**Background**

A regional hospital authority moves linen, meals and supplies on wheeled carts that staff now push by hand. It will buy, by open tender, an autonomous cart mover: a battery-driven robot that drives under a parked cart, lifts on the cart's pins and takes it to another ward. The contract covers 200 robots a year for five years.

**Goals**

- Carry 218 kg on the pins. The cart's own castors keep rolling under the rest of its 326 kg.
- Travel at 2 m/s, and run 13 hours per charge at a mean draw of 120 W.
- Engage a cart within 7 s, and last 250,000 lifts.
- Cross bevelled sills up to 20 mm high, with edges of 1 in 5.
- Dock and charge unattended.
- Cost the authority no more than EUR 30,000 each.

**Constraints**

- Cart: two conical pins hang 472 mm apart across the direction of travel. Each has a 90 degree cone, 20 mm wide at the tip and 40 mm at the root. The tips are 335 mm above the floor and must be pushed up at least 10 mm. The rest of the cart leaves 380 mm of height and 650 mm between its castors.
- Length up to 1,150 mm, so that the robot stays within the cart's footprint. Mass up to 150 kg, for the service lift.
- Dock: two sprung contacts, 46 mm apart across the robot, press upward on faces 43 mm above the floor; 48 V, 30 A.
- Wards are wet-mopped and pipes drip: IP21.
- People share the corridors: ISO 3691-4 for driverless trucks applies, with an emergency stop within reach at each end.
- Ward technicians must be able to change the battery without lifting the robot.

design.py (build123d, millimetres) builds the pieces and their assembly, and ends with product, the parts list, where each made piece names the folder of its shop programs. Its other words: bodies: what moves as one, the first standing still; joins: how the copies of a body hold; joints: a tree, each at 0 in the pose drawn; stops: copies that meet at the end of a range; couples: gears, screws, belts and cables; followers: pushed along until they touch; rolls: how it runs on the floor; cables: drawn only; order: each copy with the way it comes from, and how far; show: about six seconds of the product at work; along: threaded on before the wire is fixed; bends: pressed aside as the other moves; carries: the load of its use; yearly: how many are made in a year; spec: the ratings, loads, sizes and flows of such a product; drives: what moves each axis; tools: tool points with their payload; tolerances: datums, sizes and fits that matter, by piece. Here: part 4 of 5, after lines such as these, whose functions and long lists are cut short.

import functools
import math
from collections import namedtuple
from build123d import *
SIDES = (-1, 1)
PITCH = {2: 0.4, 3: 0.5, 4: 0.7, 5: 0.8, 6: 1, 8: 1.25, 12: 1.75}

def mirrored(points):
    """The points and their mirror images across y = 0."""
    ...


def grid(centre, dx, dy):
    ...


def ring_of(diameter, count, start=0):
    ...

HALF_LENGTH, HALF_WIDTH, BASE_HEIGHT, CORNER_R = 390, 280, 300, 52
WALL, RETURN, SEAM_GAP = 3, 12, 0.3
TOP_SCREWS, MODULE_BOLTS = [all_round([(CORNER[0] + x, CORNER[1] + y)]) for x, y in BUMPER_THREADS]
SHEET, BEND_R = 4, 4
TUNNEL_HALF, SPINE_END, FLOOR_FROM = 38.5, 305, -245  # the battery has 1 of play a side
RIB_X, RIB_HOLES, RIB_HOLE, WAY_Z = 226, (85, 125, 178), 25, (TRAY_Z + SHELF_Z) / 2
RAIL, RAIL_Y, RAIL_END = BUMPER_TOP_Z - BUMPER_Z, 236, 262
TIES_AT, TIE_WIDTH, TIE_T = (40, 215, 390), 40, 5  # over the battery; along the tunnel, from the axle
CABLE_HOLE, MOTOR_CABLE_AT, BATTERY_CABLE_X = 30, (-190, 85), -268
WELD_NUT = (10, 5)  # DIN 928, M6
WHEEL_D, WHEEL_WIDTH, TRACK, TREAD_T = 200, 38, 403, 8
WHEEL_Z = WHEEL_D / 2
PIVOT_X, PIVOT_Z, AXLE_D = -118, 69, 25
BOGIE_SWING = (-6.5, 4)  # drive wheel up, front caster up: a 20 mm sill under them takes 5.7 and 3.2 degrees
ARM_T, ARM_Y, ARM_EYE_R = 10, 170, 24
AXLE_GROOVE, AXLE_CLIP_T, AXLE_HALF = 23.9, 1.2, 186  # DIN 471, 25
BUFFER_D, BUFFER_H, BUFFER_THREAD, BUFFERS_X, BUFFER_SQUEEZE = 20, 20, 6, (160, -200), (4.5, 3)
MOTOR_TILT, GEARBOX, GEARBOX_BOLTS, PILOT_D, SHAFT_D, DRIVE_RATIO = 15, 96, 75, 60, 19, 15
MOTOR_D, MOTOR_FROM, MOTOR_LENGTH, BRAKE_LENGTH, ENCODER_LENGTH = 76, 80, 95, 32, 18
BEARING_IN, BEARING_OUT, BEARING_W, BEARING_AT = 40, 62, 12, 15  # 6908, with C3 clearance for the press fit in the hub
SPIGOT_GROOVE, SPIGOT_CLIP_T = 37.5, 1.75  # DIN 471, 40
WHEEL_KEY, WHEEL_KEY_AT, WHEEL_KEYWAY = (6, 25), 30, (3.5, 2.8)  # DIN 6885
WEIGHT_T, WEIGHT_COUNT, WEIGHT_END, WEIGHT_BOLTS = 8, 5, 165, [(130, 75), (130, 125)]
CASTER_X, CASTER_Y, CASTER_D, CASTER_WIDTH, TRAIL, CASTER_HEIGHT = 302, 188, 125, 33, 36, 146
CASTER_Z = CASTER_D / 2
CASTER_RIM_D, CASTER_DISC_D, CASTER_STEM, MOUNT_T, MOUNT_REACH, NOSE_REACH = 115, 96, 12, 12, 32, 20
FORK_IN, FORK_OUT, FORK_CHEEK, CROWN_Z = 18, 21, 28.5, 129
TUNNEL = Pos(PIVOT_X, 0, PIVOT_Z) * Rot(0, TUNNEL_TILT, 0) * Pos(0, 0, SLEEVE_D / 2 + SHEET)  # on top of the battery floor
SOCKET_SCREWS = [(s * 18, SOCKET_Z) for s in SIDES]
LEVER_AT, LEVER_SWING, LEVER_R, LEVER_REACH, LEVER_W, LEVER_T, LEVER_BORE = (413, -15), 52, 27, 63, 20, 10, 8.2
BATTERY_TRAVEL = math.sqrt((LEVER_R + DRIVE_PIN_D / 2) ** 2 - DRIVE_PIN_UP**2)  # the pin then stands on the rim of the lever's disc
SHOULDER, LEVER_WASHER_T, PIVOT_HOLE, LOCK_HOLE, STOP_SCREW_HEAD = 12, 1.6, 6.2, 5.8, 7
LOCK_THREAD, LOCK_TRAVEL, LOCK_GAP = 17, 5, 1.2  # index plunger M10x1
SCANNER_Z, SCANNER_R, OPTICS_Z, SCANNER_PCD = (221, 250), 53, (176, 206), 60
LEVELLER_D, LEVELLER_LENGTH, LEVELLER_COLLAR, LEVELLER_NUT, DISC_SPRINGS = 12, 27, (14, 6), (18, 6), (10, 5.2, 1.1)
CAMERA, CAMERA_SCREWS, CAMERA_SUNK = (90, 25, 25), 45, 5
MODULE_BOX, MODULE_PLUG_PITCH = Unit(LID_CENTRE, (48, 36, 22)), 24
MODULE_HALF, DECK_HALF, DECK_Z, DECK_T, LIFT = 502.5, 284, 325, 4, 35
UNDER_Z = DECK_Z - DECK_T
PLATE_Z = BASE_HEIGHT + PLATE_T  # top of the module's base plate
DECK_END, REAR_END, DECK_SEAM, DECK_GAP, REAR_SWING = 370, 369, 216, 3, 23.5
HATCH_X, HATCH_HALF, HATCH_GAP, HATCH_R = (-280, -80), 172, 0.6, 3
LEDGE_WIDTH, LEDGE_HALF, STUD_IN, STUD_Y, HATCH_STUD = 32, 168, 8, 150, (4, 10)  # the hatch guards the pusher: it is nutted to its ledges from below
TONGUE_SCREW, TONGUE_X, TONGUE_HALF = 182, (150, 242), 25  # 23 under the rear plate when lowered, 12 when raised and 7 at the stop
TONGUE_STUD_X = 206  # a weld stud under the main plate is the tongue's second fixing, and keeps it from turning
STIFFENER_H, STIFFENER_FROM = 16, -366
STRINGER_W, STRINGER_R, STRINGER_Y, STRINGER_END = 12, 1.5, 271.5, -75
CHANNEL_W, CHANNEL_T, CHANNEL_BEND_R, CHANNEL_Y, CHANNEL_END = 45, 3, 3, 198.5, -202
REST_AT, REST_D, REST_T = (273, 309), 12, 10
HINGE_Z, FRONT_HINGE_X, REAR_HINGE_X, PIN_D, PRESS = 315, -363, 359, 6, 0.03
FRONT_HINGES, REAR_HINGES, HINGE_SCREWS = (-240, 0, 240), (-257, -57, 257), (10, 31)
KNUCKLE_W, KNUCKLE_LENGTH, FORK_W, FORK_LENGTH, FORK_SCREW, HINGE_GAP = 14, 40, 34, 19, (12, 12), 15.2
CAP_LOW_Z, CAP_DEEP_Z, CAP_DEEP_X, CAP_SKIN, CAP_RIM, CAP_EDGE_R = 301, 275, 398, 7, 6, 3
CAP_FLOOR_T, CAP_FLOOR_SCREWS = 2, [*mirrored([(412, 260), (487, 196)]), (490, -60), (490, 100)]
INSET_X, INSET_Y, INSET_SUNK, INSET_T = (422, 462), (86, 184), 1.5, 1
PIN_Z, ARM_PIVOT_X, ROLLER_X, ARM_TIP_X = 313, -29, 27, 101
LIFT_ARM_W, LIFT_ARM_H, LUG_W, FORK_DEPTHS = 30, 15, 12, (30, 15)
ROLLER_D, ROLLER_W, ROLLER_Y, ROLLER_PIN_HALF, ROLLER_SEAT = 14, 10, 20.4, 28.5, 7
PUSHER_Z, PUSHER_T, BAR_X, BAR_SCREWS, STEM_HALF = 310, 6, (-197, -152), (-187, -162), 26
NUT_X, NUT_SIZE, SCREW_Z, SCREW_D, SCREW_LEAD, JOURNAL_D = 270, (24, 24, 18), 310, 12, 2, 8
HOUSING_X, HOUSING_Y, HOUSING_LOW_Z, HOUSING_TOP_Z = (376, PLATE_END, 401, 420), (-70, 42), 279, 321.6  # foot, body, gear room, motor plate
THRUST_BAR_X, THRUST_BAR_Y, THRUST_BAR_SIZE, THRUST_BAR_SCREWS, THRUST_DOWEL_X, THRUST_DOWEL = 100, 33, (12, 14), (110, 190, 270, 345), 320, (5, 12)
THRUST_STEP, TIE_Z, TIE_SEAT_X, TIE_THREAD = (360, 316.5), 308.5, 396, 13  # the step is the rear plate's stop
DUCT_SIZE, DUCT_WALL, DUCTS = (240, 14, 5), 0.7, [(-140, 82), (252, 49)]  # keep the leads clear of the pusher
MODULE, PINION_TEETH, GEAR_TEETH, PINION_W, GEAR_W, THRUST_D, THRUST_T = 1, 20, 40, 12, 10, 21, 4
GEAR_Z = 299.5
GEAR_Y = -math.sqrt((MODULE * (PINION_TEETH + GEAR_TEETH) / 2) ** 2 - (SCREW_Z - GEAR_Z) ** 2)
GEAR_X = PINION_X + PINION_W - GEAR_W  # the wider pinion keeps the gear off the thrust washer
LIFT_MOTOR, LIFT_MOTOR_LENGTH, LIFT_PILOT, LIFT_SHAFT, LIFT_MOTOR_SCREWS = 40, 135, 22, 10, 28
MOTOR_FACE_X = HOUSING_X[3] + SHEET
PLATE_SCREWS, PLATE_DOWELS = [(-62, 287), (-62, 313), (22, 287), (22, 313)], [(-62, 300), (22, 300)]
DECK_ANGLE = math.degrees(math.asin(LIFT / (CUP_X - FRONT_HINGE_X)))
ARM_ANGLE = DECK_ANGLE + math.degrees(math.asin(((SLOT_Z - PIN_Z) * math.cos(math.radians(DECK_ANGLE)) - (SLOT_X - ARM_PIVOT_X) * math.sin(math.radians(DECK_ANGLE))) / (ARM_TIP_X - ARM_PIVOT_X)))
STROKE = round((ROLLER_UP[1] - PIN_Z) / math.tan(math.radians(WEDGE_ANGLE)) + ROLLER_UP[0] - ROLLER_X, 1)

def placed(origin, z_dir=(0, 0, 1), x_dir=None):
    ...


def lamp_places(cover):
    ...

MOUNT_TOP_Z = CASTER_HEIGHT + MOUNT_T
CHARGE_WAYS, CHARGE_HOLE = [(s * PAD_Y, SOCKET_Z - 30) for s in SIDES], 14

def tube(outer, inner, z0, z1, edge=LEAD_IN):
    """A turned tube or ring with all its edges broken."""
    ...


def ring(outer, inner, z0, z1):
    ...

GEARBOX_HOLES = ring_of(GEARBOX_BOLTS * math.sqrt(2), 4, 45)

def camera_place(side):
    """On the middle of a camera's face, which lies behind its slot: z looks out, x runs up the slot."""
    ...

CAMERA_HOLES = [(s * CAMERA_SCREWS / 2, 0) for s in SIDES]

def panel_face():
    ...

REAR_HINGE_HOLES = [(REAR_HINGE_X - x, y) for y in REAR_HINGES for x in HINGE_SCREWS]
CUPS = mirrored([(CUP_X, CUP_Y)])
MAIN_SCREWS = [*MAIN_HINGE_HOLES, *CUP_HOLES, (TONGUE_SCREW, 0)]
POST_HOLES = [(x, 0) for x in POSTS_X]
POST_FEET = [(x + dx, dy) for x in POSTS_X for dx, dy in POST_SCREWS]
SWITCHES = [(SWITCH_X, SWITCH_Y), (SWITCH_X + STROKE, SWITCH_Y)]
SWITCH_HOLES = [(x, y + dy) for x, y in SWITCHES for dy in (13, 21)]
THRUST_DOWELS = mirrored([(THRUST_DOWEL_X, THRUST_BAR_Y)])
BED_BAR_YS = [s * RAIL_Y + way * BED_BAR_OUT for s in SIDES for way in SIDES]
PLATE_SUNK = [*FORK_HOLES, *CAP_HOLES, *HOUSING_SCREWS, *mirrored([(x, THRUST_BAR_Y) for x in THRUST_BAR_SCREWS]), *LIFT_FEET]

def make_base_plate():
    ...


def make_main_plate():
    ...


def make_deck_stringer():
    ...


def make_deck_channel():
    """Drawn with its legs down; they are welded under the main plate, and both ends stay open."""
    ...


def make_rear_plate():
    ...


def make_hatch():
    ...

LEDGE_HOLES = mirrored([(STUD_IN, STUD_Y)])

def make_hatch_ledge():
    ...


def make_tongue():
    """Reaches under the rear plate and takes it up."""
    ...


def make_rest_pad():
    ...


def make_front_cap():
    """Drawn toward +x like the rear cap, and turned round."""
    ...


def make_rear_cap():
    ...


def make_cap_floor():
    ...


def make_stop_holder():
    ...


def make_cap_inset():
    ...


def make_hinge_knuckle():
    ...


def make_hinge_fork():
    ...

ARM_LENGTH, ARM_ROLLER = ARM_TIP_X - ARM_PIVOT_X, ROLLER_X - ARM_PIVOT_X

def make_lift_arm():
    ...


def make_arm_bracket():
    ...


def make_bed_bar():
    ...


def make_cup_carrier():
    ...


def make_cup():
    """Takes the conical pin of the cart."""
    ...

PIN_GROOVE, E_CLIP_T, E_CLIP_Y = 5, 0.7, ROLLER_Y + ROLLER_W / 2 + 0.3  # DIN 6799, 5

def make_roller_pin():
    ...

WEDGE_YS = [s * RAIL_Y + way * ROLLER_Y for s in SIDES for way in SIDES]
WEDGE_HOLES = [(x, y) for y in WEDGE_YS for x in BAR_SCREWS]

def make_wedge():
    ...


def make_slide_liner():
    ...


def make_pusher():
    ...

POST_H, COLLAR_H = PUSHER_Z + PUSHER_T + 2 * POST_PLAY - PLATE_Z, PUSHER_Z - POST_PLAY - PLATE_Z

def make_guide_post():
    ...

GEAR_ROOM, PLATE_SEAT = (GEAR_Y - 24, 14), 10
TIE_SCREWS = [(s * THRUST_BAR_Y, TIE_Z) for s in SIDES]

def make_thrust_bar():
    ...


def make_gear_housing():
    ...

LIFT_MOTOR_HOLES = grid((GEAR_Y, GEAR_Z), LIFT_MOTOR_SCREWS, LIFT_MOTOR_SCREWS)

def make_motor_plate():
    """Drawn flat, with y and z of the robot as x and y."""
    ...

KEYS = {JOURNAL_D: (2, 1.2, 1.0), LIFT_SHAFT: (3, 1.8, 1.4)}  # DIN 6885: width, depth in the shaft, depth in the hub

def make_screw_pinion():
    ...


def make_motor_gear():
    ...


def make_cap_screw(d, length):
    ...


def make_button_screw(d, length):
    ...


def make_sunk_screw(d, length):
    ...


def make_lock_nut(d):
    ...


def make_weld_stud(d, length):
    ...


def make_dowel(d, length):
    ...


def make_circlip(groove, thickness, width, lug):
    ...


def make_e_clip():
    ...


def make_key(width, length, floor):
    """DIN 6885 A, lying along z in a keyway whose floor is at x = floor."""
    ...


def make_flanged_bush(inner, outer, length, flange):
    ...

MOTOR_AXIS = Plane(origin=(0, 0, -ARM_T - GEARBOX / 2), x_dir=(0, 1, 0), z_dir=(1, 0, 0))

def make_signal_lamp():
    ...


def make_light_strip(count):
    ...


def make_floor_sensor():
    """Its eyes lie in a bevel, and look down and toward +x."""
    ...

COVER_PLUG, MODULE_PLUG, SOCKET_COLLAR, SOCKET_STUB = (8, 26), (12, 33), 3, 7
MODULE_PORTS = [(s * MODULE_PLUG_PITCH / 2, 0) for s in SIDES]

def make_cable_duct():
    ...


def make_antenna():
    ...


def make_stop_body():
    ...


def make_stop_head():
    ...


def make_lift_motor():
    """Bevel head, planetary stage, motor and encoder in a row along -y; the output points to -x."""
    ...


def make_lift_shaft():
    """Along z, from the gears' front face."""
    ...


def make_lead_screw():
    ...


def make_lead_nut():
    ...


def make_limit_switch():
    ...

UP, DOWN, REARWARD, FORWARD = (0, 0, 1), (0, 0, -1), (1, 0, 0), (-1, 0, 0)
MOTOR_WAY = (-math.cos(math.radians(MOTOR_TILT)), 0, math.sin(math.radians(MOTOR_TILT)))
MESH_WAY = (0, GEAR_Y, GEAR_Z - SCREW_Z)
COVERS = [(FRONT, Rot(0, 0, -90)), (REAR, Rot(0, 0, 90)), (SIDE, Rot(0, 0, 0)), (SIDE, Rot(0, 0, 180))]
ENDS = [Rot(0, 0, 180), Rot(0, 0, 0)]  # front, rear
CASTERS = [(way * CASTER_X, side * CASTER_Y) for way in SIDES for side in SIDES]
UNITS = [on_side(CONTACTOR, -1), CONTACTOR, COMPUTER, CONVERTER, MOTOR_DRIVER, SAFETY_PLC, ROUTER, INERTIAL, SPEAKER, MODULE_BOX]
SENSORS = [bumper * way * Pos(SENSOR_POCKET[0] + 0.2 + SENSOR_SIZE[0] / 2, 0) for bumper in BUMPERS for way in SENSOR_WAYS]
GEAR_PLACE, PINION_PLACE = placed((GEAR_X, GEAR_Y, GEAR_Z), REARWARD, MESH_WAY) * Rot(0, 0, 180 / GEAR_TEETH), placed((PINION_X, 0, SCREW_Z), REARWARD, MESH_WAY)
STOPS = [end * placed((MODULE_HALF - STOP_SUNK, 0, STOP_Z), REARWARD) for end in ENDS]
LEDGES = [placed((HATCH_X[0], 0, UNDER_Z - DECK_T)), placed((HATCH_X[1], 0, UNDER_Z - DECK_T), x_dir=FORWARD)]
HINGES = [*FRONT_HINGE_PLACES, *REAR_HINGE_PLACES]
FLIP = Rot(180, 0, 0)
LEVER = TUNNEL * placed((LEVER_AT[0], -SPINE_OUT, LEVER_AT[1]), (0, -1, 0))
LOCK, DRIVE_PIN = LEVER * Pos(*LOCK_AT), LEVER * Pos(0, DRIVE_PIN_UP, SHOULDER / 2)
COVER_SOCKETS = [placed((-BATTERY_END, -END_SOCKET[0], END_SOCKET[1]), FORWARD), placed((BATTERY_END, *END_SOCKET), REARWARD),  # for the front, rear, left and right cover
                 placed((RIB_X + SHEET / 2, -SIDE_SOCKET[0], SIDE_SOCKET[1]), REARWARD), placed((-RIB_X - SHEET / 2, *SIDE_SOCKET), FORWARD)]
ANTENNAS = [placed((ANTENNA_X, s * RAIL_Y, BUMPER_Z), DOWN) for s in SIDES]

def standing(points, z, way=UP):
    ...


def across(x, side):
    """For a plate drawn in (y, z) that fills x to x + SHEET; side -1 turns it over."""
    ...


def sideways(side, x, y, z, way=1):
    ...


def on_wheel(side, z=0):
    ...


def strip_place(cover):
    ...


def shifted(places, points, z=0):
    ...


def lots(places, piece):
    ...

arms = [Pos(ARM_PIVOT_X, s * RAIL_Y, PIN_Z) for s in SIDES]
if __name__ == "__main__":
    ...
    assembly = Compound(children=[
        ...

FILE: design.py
        *lots([turn * p for cover, turn in COVERS for p in lamp_places(cover)], make_signal_lamp()),  # Signal lamp
        *lots([turn * strip_place(cover) for cover, turn in COVERS[:2]], make_light_strip(7)),  # End light strip
        *lots([turn * strip_place(cover) for cover, turn in COVERS[2:]], make_light_strip(13)),  # Side light strip
        *lots(SENSORS, make_floor_sensor()),  # Proximity sensor
        *lots(ANTENNAS, make_antenna()),  # Antenna
        Pos(0, 0, BASE_HEIGHT) * make_base_plate(),  # Base plate-1
        *lots(standing(MODULE_BOLTS, PLATE_Z), make_button_screw(8, 20)),  # Module bolt, thread lock
        *lots(standing(PLATE_SUNK, BASE_HEIGHT, DOWN), make_sunk_screw(4, 12)),  # Base plate screw, nylon patch
        *lots(standing(POST_FEET, BASE_HEIGHT, DOWN), make_sunk_screw(4, 8)),  # Post foot screw, thread lock
        *lots(HINGES, make_hinge_fork()),  # Hinge fork
        *lots(HINGES, make_hinge_knuckle()),  # Hinge knuckle
        *lots([h * sideways(1, 0, -FORK_W / 2, 0) for h in HINGES], make_dowel(PIN_D, 30)),  # Hinge pin
        *lots(standing([(0, y) for y in WEDGE_YS], PLATE_Z), make_slide_liner()),  # Slide liner
        *lots(standing(POST_HOLES, PLATE_Z), make_guide_post()),  # Guide post
        *lots(standing(POST_HOLES, PLATE_Z + POST_H), ring(20, 4.3, 0, 1.2)),  # Post washer
        *lots(standing(POST_HOLES, PLATE_Z + POST_H + 1.2), make_button_screw(4, 8)),  # Post screw, thread lock
        *lots(standing(SWITCHES, PLATE_Z), make_limit_switch()),  # Limit switch
        *lots(standing(SWITCH_HOLES, PLATE_Z + 6), make_sunk_screw(2, 8)),  # Switch screw, thread lock
        Pos(0, 0, PUSHER_Z) * make_pusher(),  # Pusher-1
        *lots(standing([(0, y) for y in WEDGE_YS], 0), make_wedge()),  # Wedge
        *lots(standing(WEDGE_HOLES, PUSHER_Z + PUSHER_T), make_sunk_screw(4, 10)),  # Wedge screw, thread lock
        Pos(NUT_X, 0, SCREW_Z) * make_lead_nut(),  # Lead nut-1
        PINION_PLACE * make_lead_screw(),  # Lead screw-1
        Pos(0, 0, 0) * make_gear_housing(),  # Gear housing-1
        *lots(standing(mirrored([(0, THRUST_BAR_Y)]), 0), make_thrust_bar()),  # Thrust bar
        *lots([placed((TIE_SEAT_X, y, z), REARWARD) for y, z in TIE_SCREWS], make_cap_screw(4, 30)),  # Housing screw, thread lock
        *lots(standing(THRUST_DOWELS, BASE_HEIGHT), make_dowel(*THRUST_DOWEL)),  # Thrust dowel
        *lots(standing(DUCTS, PLATE_Z), make_cable_duct()),  # Cable duct
        placed((HOUSING_X[0], 0, SCREW_Z), FORWARD) * make_flanged_bush(JOURNAL_D, JOURNAL_D + 2, 9.5, 15),  # Screw bush-1
        placed((HOUSING_X[2] - 8, 0, SCREW_Z), REARWARD) * ring(JOURNAL_D + 2, JOURNAL_D + 0.04, 0, 8),  # Pinion bush-1
        PINION_PLACE * ring(THRUST_D, JOURNAL_D + 0.1, -THRUST_T, -1),  # Thrust bearing cage-1
        PINION_PLACE * ring(THRUST_D, JOURNAL_D, -1, 0),  # Thrust bearing washer-1
        PINION_PLACE * Pos(0, 0, PINION_W / 2) * make_key(KEYS[JOURNAL_D][0], PINION_W - 2, JOURNAL_D / 2 - KEYS[JOURNAL_D][1]),  # Pinion key-1
        PINION_PLACE * make_screw_pinion(),  # Screw pinion-1
        PINION_PLACE * Pos(0, 0, PINION_W) * make_lock_nut(8),  # Pinion nut-1
        *lots([placed((HOUSING_X[3] - 6, y, z), REARWARD) for y, z in PLATE_DOWELS], make_dowel(4, 10)),  # Motor plate dowel
        across(HOUSING_X[3], 1) * make_motor_plate(),  # Motor plate-1
        *lots([placed((HOUSING_X[3] - PLATE_SEAT, y, z), FORWARD) for y, z in PLATE_SCREWS], make_cap_screw(4, 14)),  # Motor plate screw, thread lock
        Pos(MOTOR_FACE_X, GEAR_Y, GEAR_Z) * make_lift_motor(),  # Lift motor-1
        GEAR_PLACE * make_lift_shaft(),  # Lift motor shaft-1
        *lots([placed((HOUSING_X[3], y, z), FORWARD) for y, z in LIFT_MOTOR_HOLES], make_sunk_screw(4, 10)),  # Lift motor screw, thread lock
        GEAR_PLACE * Pos(0, 0, GEAR_W / 2) * make_key(KEYS[LIFT_SHAFT][0], GEAR_W - 2, LIFT_SHAFT / 2 - KEYS[LIFT_SHAFT][1]),  # Gear key-1
        GEAR_PLACE * make_motor_gear(),  # Motor gear-1
        GEAR_PLACE * Pos(0, 0, -1.05) * make_circlip(9.6, 1, 1.8, 3.3),  # Gear circlip-1
        *lots(arms, make_arm_bracket()),  # Arm bracket
        *lots([arm * sideways(1, 0, 0, 0) for arm in arms], ring(PIN_D + 2, PIN_D + 0.04, -LUG_W / 2, LUG_W / 2)),  # Arm bush
        *lots(standing([(0, y) for y in BED_BAR_YS], PLATE_Z), make_bed_bar()),  # Bed bar
        *lots(arms, make_lift_arm()),  # Lift arm
        *lots([arm * sideways(1, x, -15, 0) for arm in arms for x in (0, ARM_LENGTH)], make_dowel(PIN_D, 30)),  # Arm pin
        *lots([arm * sideways(1, ARM_ROLLER, 0, 0) for arm in arms], make_roller_pin()),  # Roller pin
        *lots([arm * sideways(s, ARM_ROLLER, ROLLER_Y, 0) for arm in arms for s in SIDES], tube(ROLLER_D, PIN_D + 0.04, -ROLLER_W / 2, ROLLER_W / 2, 0.3)),  # Lift roller
        *lots([arm * sideways(s, ARM_ROLLER, E_CLIP_Y + 0.05, 0) for arm in arms for s in SIDES], make_e_clip()),  # Roller clip
        *lots(standing(CUPS, 0), make_cup_carrier()),  # Socket carrier
        *lots(standing(CUPS, 0), make_cup()),  # Cart socket
        Pos(0, 0, 0) * make_main_plate(),  # Main plate-1
        *lots(standing(mirrored([(0, STRINGER_Y)]), UNDER_Z - STIFFENER_H / 2), make_deck_stringer()),  # Deck stringer
        *lots(standing(mirrored([(0, CHANNEL_Y)]), UNDER_Z, DOWN), make_deck_channel()),  # Deck channel
        *lots(LEDGES, make_hatch_ledge()),  # Hatch ledge
        *lots(shifted(LEDGES, LEDGE_HOLES, DECK_T), make_weld_stud(*HATCH_STUD)),  # Hatch stud
        *lots([p * FLIP for p in shifted(LEDGES, LEDGE_HOLES)], make_lock_nut(4)),  # Hatch nut
        Pos(sum(HATCH_X) / 2, 0, UNDER_Z) * make_hatch(),  # Hatch-1
        Pos(TONGUE_SCREW, 0, UNDER_Z - DECK_T) * make_tongue(),  # Tongue-1
        Pos(TONGUE_SCREW, 0, UNDER_Z - DECK_T) * FLIP * make_lock_nut(6),  # Tongue nut-1
        Pos(TONGUE_STUD_X, 0, UNDER_Z) * make_weld_stud(*HATCH_STUD),  # Tongue stud-1
        Pos(TONGUE_STUD_X, 0, UNDER_Z - DECK_T) * FLIP * make_lock_nut(4),  # Tongue stud nut-1
        Pos(0, 0, 0) * make_rear_plate(),  # Rear plate-1
        *lots(standing([*MAIN_SCREWS, *REAR_HINGE_HOLES], DECK_Z), make_sunk_screw(6, 16)),  # Deck screw, thread lock
        *lots([sideways(s, REST_AT[0], DECK_HALF - DECK_T, REST_AT[1], -1) for s in SIDES], make_rest_pad()),  # Rest pad
        *lots([sideways(s, REST_AT[0], DECK_HALF, REST_AT[1]) for s in SIDES], make_sunk_screw(3, 12)),  # Rest pad screw
        ENDS[0] * make_front_cap(),  # Front cap-1
        ENDS[0] * Pos(sum(INSET_X) / 2, sum(INSET_Y) / 2, DECK_Z - INSET_SUNK) * make_cap_inset(),  # Cap inset-1
        ENDS[1] * make_rear_cap(),  # Rear cap-1
        Pos(0, 0, CAP_DEEP_Z) * make_cap_floor(),  # Cap floor-1
        *lots(standing(CAP_FLOOR_SCREWS, CAP_DEEP_Z, DOWN), make_button_screw(4, 10)),  # Cap floor screw
        *lots(ENDS, make_stop_holder()),  # Stop holder
        *lots(STOPS, make_stop_body()),  # Emergency stop body
        *lots(STOPS, make_stop_head()),  # Emergency stop head
        *lots([stop * Pos(0, 0, -WALL - 3) for stop in STOPS], ring(18.5, 16, 0, 3)),  # Emergency stop nut
    ])


# ======== Product

STEEL, STRONG_STEEL, ALUMINIUM = "mild steel S235", "structural steel S355", "aluminium 6061-T6"
COVER_GREY, DECK_GREY, CAP_GREY, BLACK, BLUE, ZINC = "#66737e plastic", "#7f858c paint", "#4a4b52 paint", "#1c1c1e paint", "#2626b8", "zinc steel"
MADE = [  # material, finish, pieces
    (STEEL, BLACK, ["Spine", "Battery floor", "Tunnel tie", "Axle sleeve", "Bulkhead", "Wing", "Rear caster mount", "Left tray", "Right tray", "Rib", "Shelf", "Rail", "Foot guard"]),
    (STRONG_STEEL, BLACK, ["Bogie arm", "Pivot hub", "Front caster mount"]),
    (STEEL, ZINC, ["Spacer disc", "Traction weight", "Battery lever", "Motor plate", "Thrust bar", "Bed bar"]),
    (STRONG_STEEL, ZINC, ["Base plate", "Pusher", "Tongue"]),
    (STEEL, DECK_GREY, ["Main plate", "Deck stringer", "Deck channel", "Rear plate", "Hatch", "Hatch ledge"]),
    ("alloy steel 42CrMo4", "blackened steel", ["Bogie axle", "Lift arm", "Roller pin", "Cart socket", "Socket carrier"]),
    ("steel C45", "blackened steel", ["Wheel spigot", "Drive ring", "Bearing spacer", "Hinge fork", "Hinge knuckle", "Arm bracket"]),
    ("case-hardening steel 16MnCr5", "blackened steel", ["Screw pinion", "Motor gear"]),
    ("wear steel 450 HB", "blackened steel", ["Wedge"]),
    ("phosphor bronze", "bronze", ["Guide post"]),
    ("copper", "nickel", ["Charge pad"]),
    (ALUMINIUM, BLUE + " paint", ["Wheel hub"]),
    (ALUMINIUM, "#46464a paint", ["Corner bumper"]),
    (ALUMINIUM, "aluminium", ["Gear housing"]),
    ("aluminium 5052-H32", "#8d9096 paint", ["Top cover", "Compartment lid", "Blank lid"]),
    ("foam", "black foam", ["Lid gasket"]),  # closed-cell EPDM
    ("aluminium 5052-H32", CAP_GREY, ["Cap floor"]),
    ("aluminium 5052-H32", "#b9bcc6 paint", ["Cap inset"]),
    ("TPU", BLUE + " plastic", ["Wheel tread"]),
    ("PC-ABS", COVER_GREY, ["Front cover", "Rear cover", "Side cover"]),
    ("ABS", CAP_GREY, ["Front cap", "Rear cap"]),
    ("acetal (POM)", "black plastic", ["Rest pad"]),
    ("PA12", "black plastic", ["Camera holder", "Charge insulator", "Battery guide"]),
    ("PA12", "#d5d8dc plastic", ["Control panel"]),
    ("PA12", "#55565c paint", ["Stop holder"]),
    ("FR4", "green", ["Power board", "Carrier board", "Lift board"]),
]
STANDARD = {
    "Gearbox screw, thread lock": "ISO10642 M8x30", "Ring screw, thread lock": "ISO10642 M6x16", "Weight bolt, thread lock": "ISO4762 M8x50", "Caster bolt": "ISO4017 M8x60", "Caster nut": "ISO7040 M8",
    "Connector screw, nylon patch": "ISO7380 M4x12", "Pad insert": "INSERT M4x8", "Pad screw": "ISO10642 M4x10", "Insulator screw, thread lock": "ISO7380 M4x16", "Unit screw, nylon patch": "ISO7380 M4x8",
    "Standoff": "STANDOFF M3x10", "Board screw": "ISO7380 M3x8", "Scanner screw, nylon patch": "ISO4762 M5x35", "Camera screw": "ISO4762 M3x8", "Holder screw, thread lock": "ISO7380 M4x12",
    "Panel insert": "INSERT M4x8", "Panel screw": "ISO7380 M4x12", "Bumper screw, thread lock": "ISO4762 M6x25", "Top cover screw, thread lock": "ISO7380 M8x20", "Lid screw, thread lock": "ISO7380 M3x8",
    "Cover screw, nylon patch": "ISO7380 M6x16", "Module bolt, thread lock": "ISO7380 M8x20", "Base plate screw, nylon patch": "ISO10642 M4x12", "Hinge pin": "ISO2338 6x30", "Post screw, thread lock": "ISO7380 M4x8",
    "Switch screw, thread lock": "ISO10642 M2x8", "Wedge screw, thread lock": "ISO10642 M4x10", "Pinion nut": "ISO7040 M8", "Motor plate dowel": "ISO2338 4x10", "Motor plate screw, thread lock": "ISO4762 M4x14",
    "Lift motor screw, thread lock": "ISO10642 M4x10", "Roller clip": "DIN6799 5", "Hatch nut": "ISO10511 M4", "Tongue nut": "ISO7040 M6", "Tongue stud nut": "ISO10511 M4",
    "Deck screw, thread lock": "ISO10642 M6x16", "Rest pad screw": "ISO10642 M3x12", "Cap floor screw": "ISO7380 M4x10", "Post foot screw, thread lock": "ISO10642 M4x8",
    "Buffer screw, thread lock": "ISO10642 M6x8", "Lever washer": "ISO7089 M8", "Lever stop screw, thread lock": "ISO4762 M4x6", "Lock pin nut": "ISO4035 M10x1",
    "Guide screw, nylon patch": "ISO7380 M4x12", "Pad stud": "ISO10642 M4x12", "Pad nut": "ISO10511 M4", "Housing screw, thread lock": "ISO4762 M4x30", "Thrust dowel": "ISO2338 5x12",
}
BLACK_SCREWS, BRIGHT_SCREWS = ["Caster bolt", "Caster nut", "Cover screw, nylon patch"], ["Deck screw, thread lock", "Rest pad screw"]
WHEEL_DRIVE = "wheel drive: brushless motor 48 V 500 W 3000 rpm with 2 N m spring brake, Hall sensors, RS-422 encoder and right-angle planetary gearbox 15:1"
LIFT_DRIVE = "DC gear motor 24 V 100 W with right-angle planetary gearbox 15:1, 4 N m, 200 rpm, with encoder"
LEAD_SCREW = "trapezoidal lead screw Tr12x2 with bronze block nut, end machined"
CASTER = "stem swivel castor 125 x 33, stem M12 x 12 with nylon patch, polyurethane tread, ball bearings, 150 kg"
SCANNER = "safety laser scanner 24 V 4 W, 275 degrees, 3 m protective field, Ethernet"
STOP_BUTTON = "emergency stop button 16 mm, 24 mm head, twist release, 2 NC"
THRUST_BEARING = "needle thrust bearing AXK 0821 with two washers, 8 x 21 x 4"
INDEX_PLUNGER = "index plunger M10x1, pin 5, travel 5, no rest position"


def unit(name, material, finish, grams, *threads, **more):
    return {"bought": name, "material": material, "finish": finish, "grams": grams, **({"threads": list(threads)} if threads else {}), **more}


def threads(d, z0, z1, at=((0, 0),), plane=Plane.XY, male=False, pitch=None):
    ends = lambda x, y, z: [round(v, 3) for v in plane.from_local_coords((x, y, z))]
    return [{"male": male, "d": d, "pitch": pitch or PITCH[d], "from": ends(x, y, z0), "to": ends(x, y, z1)} for x, y in at]


def circlip(d, t, groove, grams):
    return unit(f"shaft circlip DIN 471 {d} x {t}, groove {groove} x {t + 0.1:g}", "spring steel", "blackened spring steel", grams, flexible=True)


def parallel_key(width, length, grams):
    return unit(f"parallel key {width} x {width} x {length}, round ends", "steel C45", "bright steel", grams)


def grommet(hole, grams):
    return unit(f"rubber grommet for a {hole} mm hole, {SHEET} mm panel, bore {hole - 5}", "rubber", "black rubber", grams)


def bush(name, grams):
    return unit(name, "mild steel strip with sintered bronze and PTFE lining", "tin-plated steel", grams)


BOUGHT = {
    "Bogie buffer": unit("rubber buffer 20 x 20, one steel plate with a tapped hole M6", "rubber", "black rubber", 12, *threads(6, 0, -BUFFER_THREAD)),
    "Weld nut": unit("square weld nut DIN 928 M6", "mild steel S235", BLACK, 3, *threads(6, 0, WELD_NUT[1])),
    **{name: unit("weld stud ISO 13918 PT M4x10", "mild steel S235", "copper", 1, *threads(4, -1, -HATCH_STUD[1], male=True)) for name in ("Hatch stud", "Tongue stud")},
    "Axle circlip": circlip(AXLE_D, AXLE_CLIP_T, AXLE_GROOVE, 1.8),
    "Wheel circlip": circlip(BEARING_IN, SPIGOT_CLIP_T, SPIGOT_GROOVE, 6),
    "Gear circlip": circlip(LIFT_SHAFT, 1, 9.6, 0.3),
    "Wheel key": parallel_key(*WHEEL_KEY, 6.7),
    "Pinion key": parallel_key(2, PINION_W - 2, 0.3),
    "Gear key": parallel_key(3, GEAR_W - 2, 0.5),
    "Pivot bush": bush("flanged composite bush 25 x 28 x 16.5, flange 35", 18),
    "Screw bush": bush("flanged composite bush 8 x 10 x 9.5, flange 15", 2.8),
    "Pinion bush": bush("dry plain bush 8 x 10 x 8", 1.7),
    "Arm bush": bush("dry plain bush 6 x 8 x 12", 2),
    "Slide liner": bush("dry slide strip 12 x 1, PTFE-lined, cut to 308", 28),
    "Drive gearbox": unit(WHEEL_DRIVE, "aluminium", "#2a2a2c paint", 2100, *threads(8, -ARM_T, -ARM_T - 18, GEARBOX_HOLES)),
    "Drive output shaft": unit(WHEEL_DRIVE, "steel", "bright steel", 520),
    "Drive motor stator": unit(WHEEL_DRIVE, "steel", BLACK, 1650),
    "Drive motor rotor": unit(WHEEL_DRIVE, "steel", "bright steel", 720),
    "Drive brake": unit(WHEEL_DRIVE, "steel", ZINC, 520),
    "Drive encoder": unit(WHEEL_DRIVE, "PA6", "black plastic", 40),
    "Wheel bearing inner ring": unit("ball bearing 6908-2RS C3, 40 x 62 x 12", "bearing steel 100Cr6", "bright steel", 38),
    "Wheel bearing outer ring": unit("ball bearing 6908-2RS C3, 40 x 62 x 12", "bearing steel 100Cr6", "bright steel", 74),
    "Caster head": unit(CASTER, "steel", BLACK, 170, *threads(CASTER_STEM, CASTER_HEIGHT, MOUNT_TOP_Z, male=True)),
    "Caster fork": unit(CASTER, "steel", BLACK, 480),
    "Caster wheel": unit(CASTER, "PA6", "#e6e6e8 plastic", 240),
    "Caster tread": unit(CASTER, "TPU", "#55565a rubber", 75),
    "Battery": unit("lithium-ion battery 48 V 45 Ah, 13 x 9 cells 21700 of 5 Ah, metal case with handle and drive pin, with protection board, thermistor and 60 A fuse", "aluminium", "#303236 paint", 14000),
    "Battery connector": unit("floating blind-mate battery connector 48 V 80 A with 2 charge and 4 signal contacts", "PA6-GF30", "black plastic", 110, *threads(4, -SPINE_END, -SPINE_END + 10, SOCKET_SCREWS, Plane.YZ)),
    "Lever screw, thread lock": unit("shoulder screw ISO 7379 8 x 12, M6, 12.9", "alloy steel 12.9", "blackened steel", 12, *threads(6, -SHOULDER - 2, -SHOULDER - 11, male=True)),
    "Lock pin body": unit(INDEX_PLUNGER, ZINC, ZINC, 10, *threads(10, -1, -LOCK_THREAD, male=True, pitch=1)),
    "Lock pin": unit(INDEX_PLUNGER, "steel", "black", 10),
    "Contactor": unit("safety contactor, 4 poles 25 A, coil 24 V 4 W with suppressor, mirror contact", "PA6", "#9a9da0 plastic", 290),
    "Computer": unit("fanless industrial computer 24 V 35 W", "aluminium", "#2c2c30 paint", 950),
    "Converter": unit("DC-DC converter 48 V to 24 V 360 W", "aluminium", "aluminium", 420),
    "Motor controller": unit("two-channel brushless motor controller 48 V 2 x 30 A, a supply for each channel, CAN, encoder and Hall inputs, two STO inputs", "aluminium", "#2c2c30 paint", 450),
    "Safety controller": unit("modular safety controller 24 V 6 W, 20 inputs, 8 tested outputs of 2 A, motion module for two RS-422 encoders, Ethernet and CAN gateway", "PC", "#e8c51a plastic", 520),
    "Router": unit("Wi-Fi router with Ethernet switch 24 V 6 W", "aluminium", "#3a3c40 paint", 220),
    "Inertial sensor": unit("inertial sensor, six axes, USB 5 V", "aluminium", "#b8501e paint", 25),
    "Speaker": unit("speaker 8 ohm 5 W", "steel", "black", 60),

    "Safety scanner": unit(SCANNER, "aluminium", BLACK, 590, *threads(5, SCANNER_Z[1], SCANNER_Z[1] - 9, ring_of(SCANNER_PCD, 3))),
    "Scanner window": unit(SCANNER, "PC", "#0e0c14 plastic", 80),
    "Scanner leveller": unit("hollow levelling screw M12x1 x 27, hexagon collar 14, bore 5.3", "steel", ZINC, 21, *threads(LEVELLER_D, LEVELLER_COLLAR[1], LEVELLER_LENGTH, male=True, pitch=1)),
    "Leveller lock nut": unit("thin lock nut M12x1, hexagon 18, 6 thick", "steel", ZINC, 8, *threads(LEVELLER_D, 0, LEVELLER_NUT[1], pitch=1)),
    "Leveller washer": unit("two disc springs DIN 2093 A10 in series, 10 x 5.2 x 0.5, 1.5 high when free", "spring steel", "blackened spring steel", 0.5),
    "Ring lug": unit("crimp ring lug M4, 6 mm2, bent 90 degrees", "copper", "tin-plated copper", 3),
    "Cover socket": unit("screw-in panel socket M8, 4 poles, keyed", "brass", "nickel", 6, *threads(8, 0, -SHEET - 2, male=True, pitch=1), *threads(8, SOCKET_COLLAR, SOCKET_COLLAR + SOCKET_STUB, male=True, pitch=1)),
    "Cover plug": unit("cable plug M8, 4 poles, keyed", "PA6", "black plastic", 5, *threads(8, 0, SOCKET_STUB + 2, pitch=1)),
    "Module socket box": unit("junction box with two keyed M12 sockets: L-coded 16 A, and 12 poles", "PA6", "black plastic", 60, *threads(12, MODULE_BOX.size[2], MODULE_BOX.size[2] + SOCKET_STUB, MODULE_PORTS, male=True, pitch=1)),
    "Module plug": unit("cable plug M12, keyed to its socket", "PA6", "black plastic", 14, *threads(12, 0, SOCKET_STUB + 2, pitch=1)),
    "Cable duct": unit("self-adhesive mini duct 14 x 5 with lid, cut to 240", "PVC", "grey plastic", 8),
    "Depth camera": unit("stereo depth camera 90 x 25 x 25, USB 5 V 2 W", "aluminium", "#26262a paint", 72, *threads(3, -CAMERA[2], 5 - CAMERA[2], CAMERA_HOLES)),
    "Key switch": unit("key switch 12 mm, 3 positions, 24 V", "stainless steel 304", "stainless steel", 14, *threads(12, 0, -12, male=True, pitch=0.75)),
    "Push button": unit("panel push button 12 mm, 24 V, 1 NO", "stainless steel 304", "stainless steel", 10, *threads(12, 0, -12, male=True, pitch=0.75)),
    "Button nut": unit("thin panel nut M12x0.75, hexagon 14, 3 thick, brass", "brass", "nickel", 1.5, *threads(12, 0, 3, pitch=0.75)),
    "Lid grommet": unit("sealing membrane grommet IP67 for a 16 mm hole, 2 mm panel, cable 5 to 7", "rubber EPDM", "black rubber", 1.2),
    "Bulkhead grommet": grommet(CHARGE_HOLE, 1.2),
    "Rib grommet": grommet(RIB_HOLE, 2.4),
    "Cable grommet": grommet(CABLE_HOLE, 3),
    "Edge trim": unit("self-adhesive rubber strip 6 x 1", "rubber", "black rubber", 0.4),
    "Notch liner": unit("self-adhesive rubber strip 6 x 1, cut to 105", "rubber", "black rubber", 0.8),
    "Harness mat": unit("self-adhesive rubber strip 20 x 1, cut to 146", "rubber", "black rubber", 3.5),
    "Cover washer": unit("large washer ISO 7093 M6, 6.4 x 18 x 1.6", "steel", "blackened steel", 2.8),
    "Cover catch": unit("push-button panel catch 18 mm", "PA6", "black plastic", 2),
    "Signal lamp": unit("snap-in LED signal lamp 42 x 22, white, red and amber, 24 V 1 W, RS-485 node", "PC", "#e8eefa plastic", 9),
    "End light strip": unit("RGB LED status strip 200 mm, 24 V 2 W, RS-485 node, self-adhesive", "silicone", "#d8dce4 plastic", 8),
    "Side light strip": unit("RGB LED status strip 380 mm, 24 V 4 W, RS-485 node, self-adhesive", "silicone", "#d8dce4 plastic", 15),
    "Proximity sensor": unit("time-of-flight proximity sensor 24 V 0.3 W, RS-485 node", "ABS", "black plastic", 5),
    "Antenna": unit("self-adhesive on-metal Wi-Fi antenna 2.4 and 5 GHz", "ABS", "black plastic", 12),
    "Post washer": unit("mudguard washer M4, 4.3 x 20 x 1.2", "steel", ZINC, 2.8),
    "Limit switch": unit("flat inductive limit switch 24 V, 2 mm range", "PBT-GF30", "#e07818 plastic", 6),
    "Lead nut": unit(LEAD_SCREW, "phosphor bronze", "bronze", 67),
    "Lead screw": unit(LEAD_SCREW, "steel C45", "bright steel", 125, *threads(8, PINION_W, PINION_W + 11, male=True)),
    "Thrust bearing cage": unit(THRUST_BEARING, "bearing steel 100Cr6", "bright steel", 4),
    "Thrust bearing washer": unit(THRUST_BEARING, "bearing steel 100Cr6", "bright steel", 2),
    "Lift motor": unit(LIFT_DRIVE, "steel", BLACK, 950, *threads(4, 0, 9, grid((0, 0), LIFT_MOTOR_SCREWS, LIFT_MOTOR_SCREWS), Plane.YZ)),
    "Lift motor shaft": unit(LIFT_DRIVE, "steel", "bright steel", 55),
    "Arm pin": unit("hardened dowel pin 6 m6 x 30, steel, ISO 8734", "hardened steel", "bright steel", 6.6),
    "Lift roller": unit("hardened track roller 6 x 14 x 10 with PTFE-lined plain bearing", "bearing steel 100Cr6", "bright steel", 8),
    "Emergency stop body": unit(STOP_BUTTON, "PA6", "#f0d020 plastic", 12, *threads(16, 0, -10, male=True, pitch=1)),
    "Emergency stop head": unit(STOP_BUTTON, "PA6", "#e0302a plastic", 5),
    "Emergency stop nut": unit("ring nut M16x1", "PA6", "black plastic", 1, *threads(16, 0, 3, pitch=1)),
}
pieces = {name: {"folder": name.lower().replace(" ", "_"), "material": material, "finish": finish} for material, finish, names in MADE for name in names}
pieces |= {name: {"bought": size} for name, size in STANDARD.items()} | BOUGHT
for names, finish in ((BLACK_SCREWS, "blackened steel"), (BRIGHT_SCREWS, "stainless steel")):
    for name in names:
        pieces[name]["finish"] = finish


def copies(name, first, last=None):
    """Copies first to last of a piece; with one number, that many from the start."""
    return [f"{name}-{k}" for k in (range(first, last + 1) if last else range(1, first + 1))]


def share(name, k, each=1):
    """The copies that belong to the k-th of several like groups."""
    return copies(name, (k - 1) * each + 1, k * each)


def of(k, *names):
    return [f"{name}-{k}" for name in names]


HANDS = {1: ("left", -1), 2: ("right", 1)}
CORNERS = {1: "front left", 2: "front right", 3: "rear left", 4: "rear right"}
COVER_COPIES = ["Front cover-1", "Rear cover-1", "Side cover-1", "Side cover-2"]
STRIP_COPIES = [*copies("End light strip", 2), *copies("Side light strip", 2)]
UNIT_COPIES = [*copies("Contactor", 2), *of(1, "Computer", "Converter", "Motor controller", "Safety controller", "Router", "Inertial sensor", "Speaker", "Module socket box")]
ACROSS, LEFT, RIGHT = [0, 1, 0], (0, -1, 0), (0, 1, 0)
WELD_NUTS = {f"Shelf-{k}": (share("Weld nut", k, 4), DOWN) for k in CORNERS}  # each plate's nuts, and the side that they sit on
WELD_NUTS |= {"Bulkhead-1": (share("Weld nut", 9, 2), REARWARD), "Left tray-1": (share("Weld nut", 10, 2), RIGHT), "Right tray-1": (share("Weld nut", 11, 2), LEFT), "Spine-1": (["Weld nut-23"], RIGHT)}

bodies = {"chassis": ["Battery floor-1"],
          "pusher": [*of(1, "Pusher", "Lead nut"), *copies("Wedge", 4), *copies("Wedge screw, thread lock", 8)],
          "lead screw": of(1, "Lead screw", "Thrust bearing washer", "Pinion key", "Screw pinion", "Pinion nut"),
          "lift motor shaft": of(1, "Lift motor shaft", "Gear key", "Motor gear", "Gear circlip"),
          "main deck": [*of(1, "Main plate", "Hatch", "Tongue", "Tongue nut", "Tongue stud", "Tongue stud nut"), *copies("Deck stringer", 2), *copies("Deck channel", 2), *copies("Hatch ledge", 2), *copies("Hatch stud", 4), *copies("Hatch nut", 4), *copies("Hinge knuckle", 3), *copies("Socket carrier", 2), *copies("Cart socket", 2), *copies("Deck screw, thread lock", 15)],
          "rear deck": ["Rear plate-1", *copies("Hinge knuckle", 4, 6), *copies("Deck screw, thread lock", 16, 21), *copies("Rest pad", 2), *copies("Rest pad screw", 2)],
          "battery": of(1, "Battery"),
          "battery lever": of(1, "Battery lever", "Lock pin body", "Lock pin nut"),
          "lock pin": of(1, "Lock pin")}
joints = [{"name": "lift", "type": "slide", "on": "chassis", "moves": "pusher", "at": [NUT_X, 0, SCREW_Z], "axis": [1, 0, 0], "range": [0, STROKE]},
          {"name": "lead screw", "type": "hinge", "on": "chassis", "moves": "lead screw", "at": [GEAR_X, 0, SCREW_Z], "axis": [-1, 0, 0]},
          {"name": "lift motor", "type": "hinge", "on": "chassis", "moves": "lift motor shaft", "at": [GEAR_X, GEAR_Y, GEAR_Z], "axis": [-1, 0, 0]},
          {"name": "main deck", "type": "hinge", "on": "chassis", "moves": "main deck", "at": [FRONT_HINGE_X, 0, HINGE_Z], "axis": [0, -1, 0], "range": [0, round(DECK_ANGLE, 1)]},
          {"name": "rear deck", "type": "hinge", "on": "chassis", "moves": "rear deck", "at": [REAR_HINGE_X, 0, HINGE_Z], "axis": ACROSS, "range": [0, REAR_SWING]},
          {"name": "battery lever", "type": "hinge", "on": "chassis", "moves": "battery lever", "at": list(LEVER.position), "axis": ACROSS, "range": [0, LEVER_SWING], "after": {"lock pin": LOCK_TRAVEL}, "holds_by": of(1, "Lock pin", "Spine")},
          {"name": "battery", "type": "slide", "on": "chassis", "moves": "battery", "at": list(DRIVE_PIN.position), "axis": list(Plane(TUNNEL).x_dir), "range": [0, round(BATTERY_TRAVEL, 2)]},  # with the rear cover off, it then slides right out
          {"name": "lock pin", "type": "slide", "on": "battery lever", "moves": "lock pin", "at": list(LOCK.position), "axis": list(LEFT), "range": [0, LOCK_TRAVEL], "holds_by": of(1, "Lock pin", "Lock pin body")}]
stops = [{"joint": "lift", "at": at, "between": ["Pusher-1", "Guide post-1"]} for at in (0, STROKE)]
stops += [{"joint": "battery lever", "at": at, "between": of(1, "Battery lever", "Lever stop screw, thread lock")} for at in (0, LEVER_SWING)]
stops.append({"joint": "rear deck", "at": REAR_SWING, "between": of(1, "Rear plate", "Thrust bar")})
couples = [{"follows": "lead screw", "drive": "lift", "ratio": 360 / SCREW_LEAD, "between": ["Lead screw-1", "Lead nut-1"], "unit": True},
           {"follows": "lift motor", "drive": "lead screw", "ratio": -PINION_TEETH / GEAR_TEETH, "between": ["Motor gear-1", "Screw pinion-1"]}]
# The deck's two plates only rest on what lifts them. Pulled up by hand, the rear plate's tail meets the left thrust bar 4.6 degrees past the stroke, and holds the main plate
# by its tongue: both stop on steel, 4 degrees or more short of the caps. They don't swing open: for service each comes off by the six flush screws of its hinges.
followers = [{"joint": joint, "between": [follower, cam], "toward": -1} for joint, follower, cam in (
    ("left lift arm", "Lift roller-1", "Wedge-1"), ("right lift arm", "Lift roller-4", "Wedge-4"), ("main deck", "Socket carrier-1", "Arm pin-2"), ("rear deck", "Rear plate-1", "Tongue-1"))]
followers.append({"joint": "battery", "between": of(1, "Battery", "Battery lever"), "pushed": True})
# Lift: 4 N m x 20/40 on a Tr12x2 screw at 35% gives 2,200 N, and the board's limit of 7 A gives 2,900; the payload asks 1,800 on the PTFE liners.
# 200 rpm make the stroke in 5.6 s. The screw's lead angle of 3.3 degrees holds the load without power.
# Wheels: 1.59 N m x 15 at 95% gives 22.5 N m, and 2 m/s takes 2,865 rpm.
drives = [{"joint": "lift", "by": ["Lift motor-1", "Lift motor shaft-1"], "rated": 2200, "peak": 2900, "speed": 13.3}]
# Wrapped bushes are sold oversize for their H7 bores, and are drawn as fitted.
joins = [[a, b, "weld"] for a, b in [("Axle sleeve-1", "Battery floor-1"), ("Hatch ledge-1", "Main plate-1"), ("Hatch ledge-2", "Main plate-1"), ("Tongue stud-1", "Main plate-1")]]
for k, (hand, side) in HANDS.items():
    spine, deck_tray, bogie, wheel = f"Spine-{k}", f"{hand.title()} tray-1", f"{hand} bogie", f"{hand} wheel"
    rotor_at = on_wheel(side) * MOTOR_AXIS.location * Pos(0, 0, MOTOR_FROM)
    bodies[bogie] = [*of(k, "Bogie arm", "Pivot hub", "Front caster mount", "Drive gearbox", "Drive motor stator", "Drive brake", "Drive encoder", "Wheel spigot", "Wheel circlip", "Caster head"),
                     *share("Pivot bush", k, 2), *share("Gearbox screw, thread lock", k, 4), *share("Wheel bearing inner ring", k, 2), *share("Traction weight", k, WEIGHT_COUNT), *share("Weight bolt, thread lock", k, 2)]
    bodies[wheel] = [*of(k, "Drive output shaft", "Wheel hub", "Wheel tread", "Bearing spacer", "Wheel key", "Drive ring"), *share("Wheel bearing outer ring", k, 2), *share("Ring screw, thread lock", k, 6)]
    bodies[f"{hand} rotor"] = of(k, "Drive motor rotor")
    bodies[f"{hand} lift arm"] = [*of(k, "Lift arm", "Roller pin"), *share("Arm pin", k, 2), *share("Roller clip", k, 2)]
    joints += [{"name": bogie, "type": "hinge", "on": "chassis", "moves": bogie, "at": [PIVOT_X, side * ARM_Y, PIVOT_Z], "axis": ACROSS, "range": list(BOGIE_SWING), "holds_by": "load"},
               {"name": wheel, "type": "hinge", "on": bogie, "moves": wheel, "at": [0, side * TRACK / 2, WHEEL_Z], "axis": [0, -1, 0]},
               {"name": f"{hand} rotor", "type": "hinge", "on": bogie, "moves": f"{hand} rotor", "at": list(rotor_at.position), "axis": list(MOTOR_WAY)},
               {"name": f"{hand} lift arm", "type": "hinge", "on": "chassis", "moves": f"{hand} lift arm", "at": [ARM_PIVOT_X, side * RAIL_Y, PIN_Z], "axis": [0, -1, 0], "range": [0, round(ARM_ANGLE, 1)]}]
    stops += [{"joint": bogie, "at": at, "between": [f"Bogie arm-{k}", deck_tray]} for at in BOGIE_SWING]
    couples.append({"follows": f"{hand} rotor", "drive": wheel, "ratio": side * DRIVE_RATIO, "between": of(k, "Drive motor rotor", "Drive output shaft"), "unit": True})
    drives.append({"joint": wheel, "by": of(k, "Drive motor stator", "Drive motor rotor"), "rated": 22.5, "peak": 45, "speed": 1146, "brake": True})
    joins += [[a, b, "weld"] for a, b in [(spine, "Battery floor-1"), (spine, "Axle sleeve-1"), (spine, "Bulkhead-1"), (spine, deck_tray), (spine, f"Rear caster mount-{k}"), of(k, "Bogie arm", "Pivot hub"), of(k, "Bogie arm", "Front caster mount")]]
    joins += [[*of(k, "Wing", other), "weld"] for other in ("Spine", "Rear caster mount")]
    joins += [[*of(k, "Cover catch", "Wing"), "snap"], [*of(k, "Notch liner", "Spine"), "glue"], [*of(k, "Harness mat", "Shelf"), "glue"]]
    for n in (k, k + 2):
        joins += [[a, b, "weld"] for a, b in [(f"Rib-{n}", deck_tray), of(n, "Rib", "Shelf"), (spine, f"Shelf-{n}"), (f"Rail-{k}", f"Shelf-{n}")]]
    joins += [[spine, tie, "weld"] for tie in copies("Tunnel tie", len(TIES_AT))]
    joins += [[a, f"{b}-{k}", "press"] for name, b in (("Pivot bush", "Pivot hub"), ("Wheel bearing outer ring", "Wheel hub"), ("Arm pin", "Lift arm")) for a in share(name, k, 2)]
    joins += [[*of(k, "Wheel tread", "Wheel hub"), "overmould"], [*of(k, "Roller pin", "Lift arm"), "press"], [*of(k, "Arm bush", "Arm bracket"), "press"], [f"Motor plate dowel-{k}", "Gear housing-1", "press"],
              [f"Panel insert-{k}", "Control panel-1", "press"], [*of(k, "Antenna", "Rail"), "glue"], [f"Cable duct-{k}", "Base plate-1", "glue"], [*of(k, "Thrust dowel", "Thrust bar"), "press"], [f"Stop holder-{k}", ("Front cap-1", "Rear cap-1")[k - 1], "glue"]]
    joins += [[stud, "Hatch-1", "weld"] for stud in share("Hatch stud", k, 2)]
    # MAG stitch fillets of 3, 25 long every 60, with the plate clamped flat: inboard on the stringer, on both legs of the channel, and none beside the hinge
    joins += [[stiffener, "Main plate-1", "weld"] for stiffener in of(k, "Deck stringer", "Deck channel")]
joins += [[nut, plate, "weld"] for plate, (nuts, _) in WELD_NUTS.items() for nut in nuts]
joins += [["Screw bush-1", "Gear housing-1", "press"], ["Pinion bush-1", "Gear housing-1", "press"], ["Cap inset-1", "Front cap-1", "glue"], ["Edge trim-1", "Battery floor-1", "glue"]]
joins += [[*of(k, "Hinge pin", "Hinge fork"), "press"] for k in range(1, 7)]
joins += [[standoff, plate, "press"] for k, plate in enumerate(("Left tray-1", "Right tray-1", "Cap floor-1"), 1) for standoff in share("Standoff", k, 4)]
for k, corner in CORNERS.items():
    (x, y), cover, (hand, side) = CASTERS[k - 1], COVER_COPIES[k - 1], HANDS[(k + 1) // 2]
    bodies[f"{corner} fork"] = of(k, "Caster fork", "Foot guard", "Caster bolt", "Caster nut")
    bodies[f"{corner} caster wheel"] = of(k, "Caster wheel", "Caster tread")
    bodies[f"lift roller {k}"] = of(k, "Lift roller")
    joints += [{"name": f"{corner} swivel", "type": "hinge", "on": f"{HANDS[k][0]} bogie" if k in HANDS else "chassis", "moves": f"{corner} fork", "at": [x, y, CROWN_Z], "axis": [0, 0, 1]},
               {"name": f"{corner} caster wheel", "type": "hinge", "on": f"{corner} fork", "moves": f"{corner} caster wheel", "at": [x + TRAIL, y, CASTER_Z], "axis": [0, -1, 0]},
               {"name": f"lift roller {k}", "type": "hinge", "on": f"{hand} lift arm", "moves": f"lift roller {k}", "at": [ROLLER_X, WEDGE_YS[k - 1], PIN_Z], "axis": ACROSS}]
    joins += [[f"Slide liner-{k}", "Base plate-1", "glue"], [f"Pad insert-{k}", "Charge insulator-1", "press"], [STRIP_COPIES[k - 1], cover, "glue"]]
    joins += [[a, b, how] for name, b, how in (("Signal lamp", cover, "snap"), ("Proximity sensor", f"Corner bumper-{k}", "glue")) for a in share(name, k, 2)]


def put(what, way=None, travel=40, **more):
    step = {"put": [what] if isinstance(what, str) else what, **more}
    return {**step, "from": [round(v, 4) for v in way], "travel": travel} if way else step


def group(name, *steps):
    return {"group": name, "steps": list(steps)}


def caster_steps(k, way):
    return [group(f"caster {k}", put(of(k, "Caster head", "Caster fork", "Caster wheel", "Caster tread")), put(f"Foot guard-{k}", DOWN, 90), put(f"Caster bolt-{k}", way, 65), put(f"Caster nut-{k}", [-v for v in way], 15)),
            put(f"@caster {k}", DOWN, 20)]


def bogie_steps(k, side):
    out, inward = (0, side, 0), (0, -side, 0)
    bearings = [put(of(n, "Wheel bearing inner ring", "Wheel bearing outer ring"), out, 35) for n in (2 * k - 1, 2 * k)]
    return [group(f"bogie {k}", put(f"Bogie arm-{k}"), put(f"Pivot hub-{k}", inward, 25), put(f"Front caster mount-{k}", out), put(f"Pivot bush-{2 * k - 1}", inward, 20), put(f"Pivot bush-{2 * k}", out, 20),
                  group(f"gearmotor {k}", put(of(k, "Drive gearbox", "Drive output shaft", "Drive motor stator", "Drive motor rotor", "Drive brake", "Drive encoder")), put(f"Wheel key-{k}", MOTOR_WAY, 10)),
                  put(f"@gearmotor {k}", inward, 65), put(f"Wheel spigot-{k}", out, 60), put(share("Gearbox screw, thread lock", k, 4), out, 35),
                  group(f"wheel {k}", put(f"Wheel hub-{k}"), put(f"Wheel tread-{k}", in_place="poured"), *bearings), put(f"@wheel {k}", out, 45),
                  put(f"Wheel circlip-{k}", out, 15), put(f"Bearing spacer-{k}", out, 15), put(f"Drive ring-{k}", out, 40), put(share("Ring screw, thread lock", k, 6), out, 20),
                  *[put(weight, REARWARD, 130) for weight in share("Traction weight", k, WEIGHT_COUNT)], put(share("Weight bolt, thread lock", k, 2), inward, 55), *caster_steps(k, out)),
            put(f"@bogie {k}", DOWN, 220)]


def with_nuts(plate, way, travel=40):
    nuts, side = WELD_NUTS[plate]
    return [group(f"{plate} with nuts", put(plate), put(nuts, side, 8)), put(f"@{plate} with nuts", way, travel)]


def cover_steps(k, out, path=None):
    return [group(f"cover {k}", put(COVER_COPIES[k - 1]), put(share("Signal lamp", k, 2), out, 15), put(STRIP_COPIES[k - 1], out, 60)),
            put(f"@cover {k}", path=path) if path else put(f"@cover {k}", out, 130)]


def arm_steps(k, side):
    out = (0, side, 0)
    return [group(f"lift arm {k}", put(f"Arm bracket-{k}"), put(f"Arm bush-{k}", out, 15), put(f"Lift arm-{k}", REARWARD, 20), put(share("Arm pin", k, 2), out, 35), put(f"Roller pin-{k}", out, 50),
                  put(f"Lift roller-{2 * k - 1}", LEFT, 15), put(f"Lift roller-{2 * k}", RIGHT, 15), put(share("Roller clip", k, 2), FORWARD, 12)),
            put(f"@lift arm {k}", UP, 30)]


def stop_steps(k, out):
    inward = [-v for v in out]
    return [group(f"stop {k}", put(f"Stop holder-{k}"), put(of(k, "Emergency stop body", "Emergency stop head"), out, 40), put(f"Emergency stop nut-{k}", inward, 35)), put(f"@stop {k}", out, 45)]


PANEL_OUT = tuple(panel_face().z_dir)
chassis_steps = [
    put("Battery floor-1"), *with_nuts("Spine-1", LEFT), put("Spine-2", RIGHT), put("Axle sleeve-1", DOWN), *with_nuts("Bulkhead-1", FORWARD), *with_nuts("Left tray-1", LEFT), *with_nuts("Right tray-1", RIGHT),
    put(copies("Wing", 2), REARWARD), put(copies("Rear caster mount", 2), DOWN, 130), put(copies("Rib", 4), UP, 80),
    *[step for shelf in copies("Shelf", 4) for step in with_nuts(shelf, UP)], put(copies("Tunnel tie", len(TIES_AT)), tuple(Plane(TUNNEL).z_dir), 30), put(copies("Rail", 2), UP),
    put(copies("Standoff", 8), DOWN, 15), put(copies("Bogie buffer", 4), DOWN, 15), put(copies("Buffer screw, thread lock", 4), UP, 12), put([*copies("Notch liner", 2), *copies("Harness mat", 2)], UP, 25), put("Edge trim-1", REARWARD, 10),
    put(copies("Battery guide", 2), REARWARD, 25), put(copies("Guide screw, nylon patch", 4), REARWARD, 25), put(copies("Antenna", 2), DOWN, 10),
    *[put(f"Cover socket-{k}", tuple(Plane(place).z_dir), 10) for k, place in enumerate(COVER_SOCKETS, 1)],
    put(copies("Bulkhead grommet", 2), FORWARD, 10), put(copies("Rib grommet", 3), REARWARD, 10), put(copies("Rib grommet", 4, 5), FORWARD, 10), put(copies("Cable grommet", 2), UP, 10), put("Cable grommet-3", LEFT, 10),
    group("charging contacts", put("Charge insulator-1"), put(copies("Pad insert", 4), DOWN, 12),
          *[step for k in HANDS for step in (group(f"pad {k}", put(f"Charge pad-{k}"), put(f"Pad stud-{k}", DOWN, 15), put(f"Ring lug-{k}", UP, 12), put(f"Pad nut-{k}", UP, 12)), put(f"@pad {k}", DOWN, 20))],
          put(copies("Pad screw", 4), DOWN, 15)),
    put("@charging contacts", FORWARD), put(copies("Insulator screw, thread lock", 2), FORWARD, 20),
    put("Battery connector-1", UP, 130), put(copies("Connector screw, nylon patch", 2), FORWARD, 15),
    put(UNIT_COPIES, UP, 80), put(copies("Unit screw, nylon patch", 2 * len(UNITS)), UP, 15), put(of(1, "Power board", "Carrier board"), UP, 70), put(copies("Board screw", 8), UP, 10),
    *caster_steps(3, LEFT), *caster_steps(4, RIGHT), *bogie_steps(1, -1), *bogie_steps(2, 1), put("Bogie axle-1", LEFT, 2 * AXLE_HALF + 10),
    *[put(f"{name}-{k}", (0, side, 0), 15) for name in ("Spacer disc", "Axle circlip") for k, (_, side) in HANDS.items()],
    *[step for k in range(1, 7) for step in (group(f"leveller {k}", put(f"Scanner leveller-{k}"), put(f"Leveller lock nut-{k}", UP, 20)), put(f"@leveller {k}", DOWN, 10))],
    put(of(1, "Safety scanner", "Scanner window"), LEFT, 130), put(of(2, "Safety scanner", "Scanner window"), RIGHT, 130), put(copies("Leveller washer", 6), UP, 10), put(copies("Scanner screw, nylon patch", 6), UP, 40),
    group("cameras", put("Camera holder-1"), *[step for k, (_, s) in HANDS.items() for step in (put(f"Depth camera-{k}", tuple(camera_place(s).z_dir), 15), put(share("Camera screw", k, 2), tuple(-camera_place(s).z_dir), 60))]),
    put("@cameras", FORWARD), put(copies("Holder screw, thread lock", 3), FORWARD, 20),
    group("panel", put("Control panel-1"), put(copies("Panel insert", 2), UP, 12), put(["Key switch-1", *copies("Push button", 3)], PANEL_OUT, 25), put(copies("Button nut", 4), [-v for v in PANEL_OUT], 25)),
    put("@panel", PANEL_OUT, 70), put(copies("Panel screw", 2), UP, 15),
    *[step for k in CORNERS for step in (group(f"bumper {k}", put(f"Corner bumper-{k}"), put(share("Proximity sensor", k, 2), DOWN, 15)), put(f"@bumper {k}", UP, 30))],
    put(copies("Bumper screw, thread lock", 16), UP, 30), put("Top cover-1", UP, 10), put(copies("Top cover screw, thread lock", 4), UP, 25),
]
module_steps = [
    group("module", put("Base plate-1"), put(copies("Slide liner", 4), UP, 10), put(copies("Guide post", 2), UP, 10), put(copies("Post foot screw, thread lock", len(POST_FEET)), DOWN, 12), put(copies("Limit switch", 2), UP, 10), put(copies("Switch screw, thread lock", 4), UP, 12), put(copies("Cable duct", 2), UP, 10),
          *[step for k in range(1, 7) for step in (group(f"hinge {k}", put(f"Hinge fork-{k}"), put(f"Hinge knuckle-{k}", UP, 20), put(f"Hinge pin-{k}", LEFT if k <= len(FRONT_HINGES) else RIGHT, 35)), put(f"@hinge {k}", UP, 10))],
          group("lift drive", put("Gear housing-1"), put("Screw bush-1", FORWARD, 12), put("Pinion bush-1", REARWARD, 30), put(copies("Motor plate dowel", 2), REARWARD, 10),
                put(copies("Thrust bar", 2), FORWARD, 10), put(copies("Housing screw, thread lock", 2), REARWARD, 55),
                put(of(1, "Lead screw", "Lead nut"), FORWARD, 60), put(of(1, "Thrust bearing cage", "Thrust bearing washer"), REARWARD, 30), put("Pinion key-1", MESH_WAY, 6), put("Screw pinion-1", REARWARD, 25), put("Pinion nut-1", REARWARD, 15),
                group("lift motor", put(of(1, "Lift motor", "Lift motor shaft")), put("Motor plate-1", FORWARD, 25), put(copies("Lift motor screw, thread lock", 4), FORWARD, 25), put("Gear key-1", tuple(Plane(GEAR_PLACE).x_dir), 6), put("Motor gear-1", FORWARD, 20), put("Gear circlip-1", FORWARD, 8)),
                put("@lift motor", REARWARD, 25), put(copies("Motor plate screw, thread lock", 4), FORWARD, 50)),
          put("@lift drive", UP, 35),
          group("pusher", put("Pusher-1"), put(copies("Wedge", 4), DOWN, 15), put(copies("Wedge screw, thread lock", 8), UP, 15)), put("@pusher", UP, 20), put(copies("Post washer", 2), UP, 10), put(copies("Post screw, thread lock", 2), UP, 10),
          put(copies("Bed bar", 4), UP, 20), *arm_steps(1, -1), *arm_steps(2, 1),
          group("front cap", put("Front cap-1"), put("Cap inset-1", UP, 5), *stop_steps(1, FORWARD)), put("@front cap", UP, 30),
          group("rear cap", put("Rear cap-1"), *stop_steps(2, REARWARD), put("Push button-4", REARWARD, 25), put("Button nut-5", FORWARD, 20)), put("@rear cap", UP, 60),
          put(copies("Base plate screw, nylon patch", len(PLATE_SUNK)), DOWN, 15), put(copies("Thrust dowel", 2), DOWN, 15),
          group("cap floor", put("Cap floor-1"), put(copies("Standoff", 9, 12), DOWN, 15), put("Lift board-1", UP, 10), put(copies("Board screw", 9, 12), UP, 10)), put("@cap floor", DOWN, 20), put(copies("Cap floor screw", len(CAP_FLOOR_SCREWS)), DOWN, 12)),
    put("@module", UP, 35), put(copies("Module bolt, thread lock", 4), UP, 25), put(copies("Module plug", 2), UP, 60),
    put(copies("Lid gasket", 2), UP, 10), put("Blank lid-1", UP, 10), group("lid", put("Compartment lid-1"), put(copies("Lid grommet", 2), UP, 8)), put("@lid", UP, 10), put(copies("Lid screw, thread lock", 8), UP, 10),
]
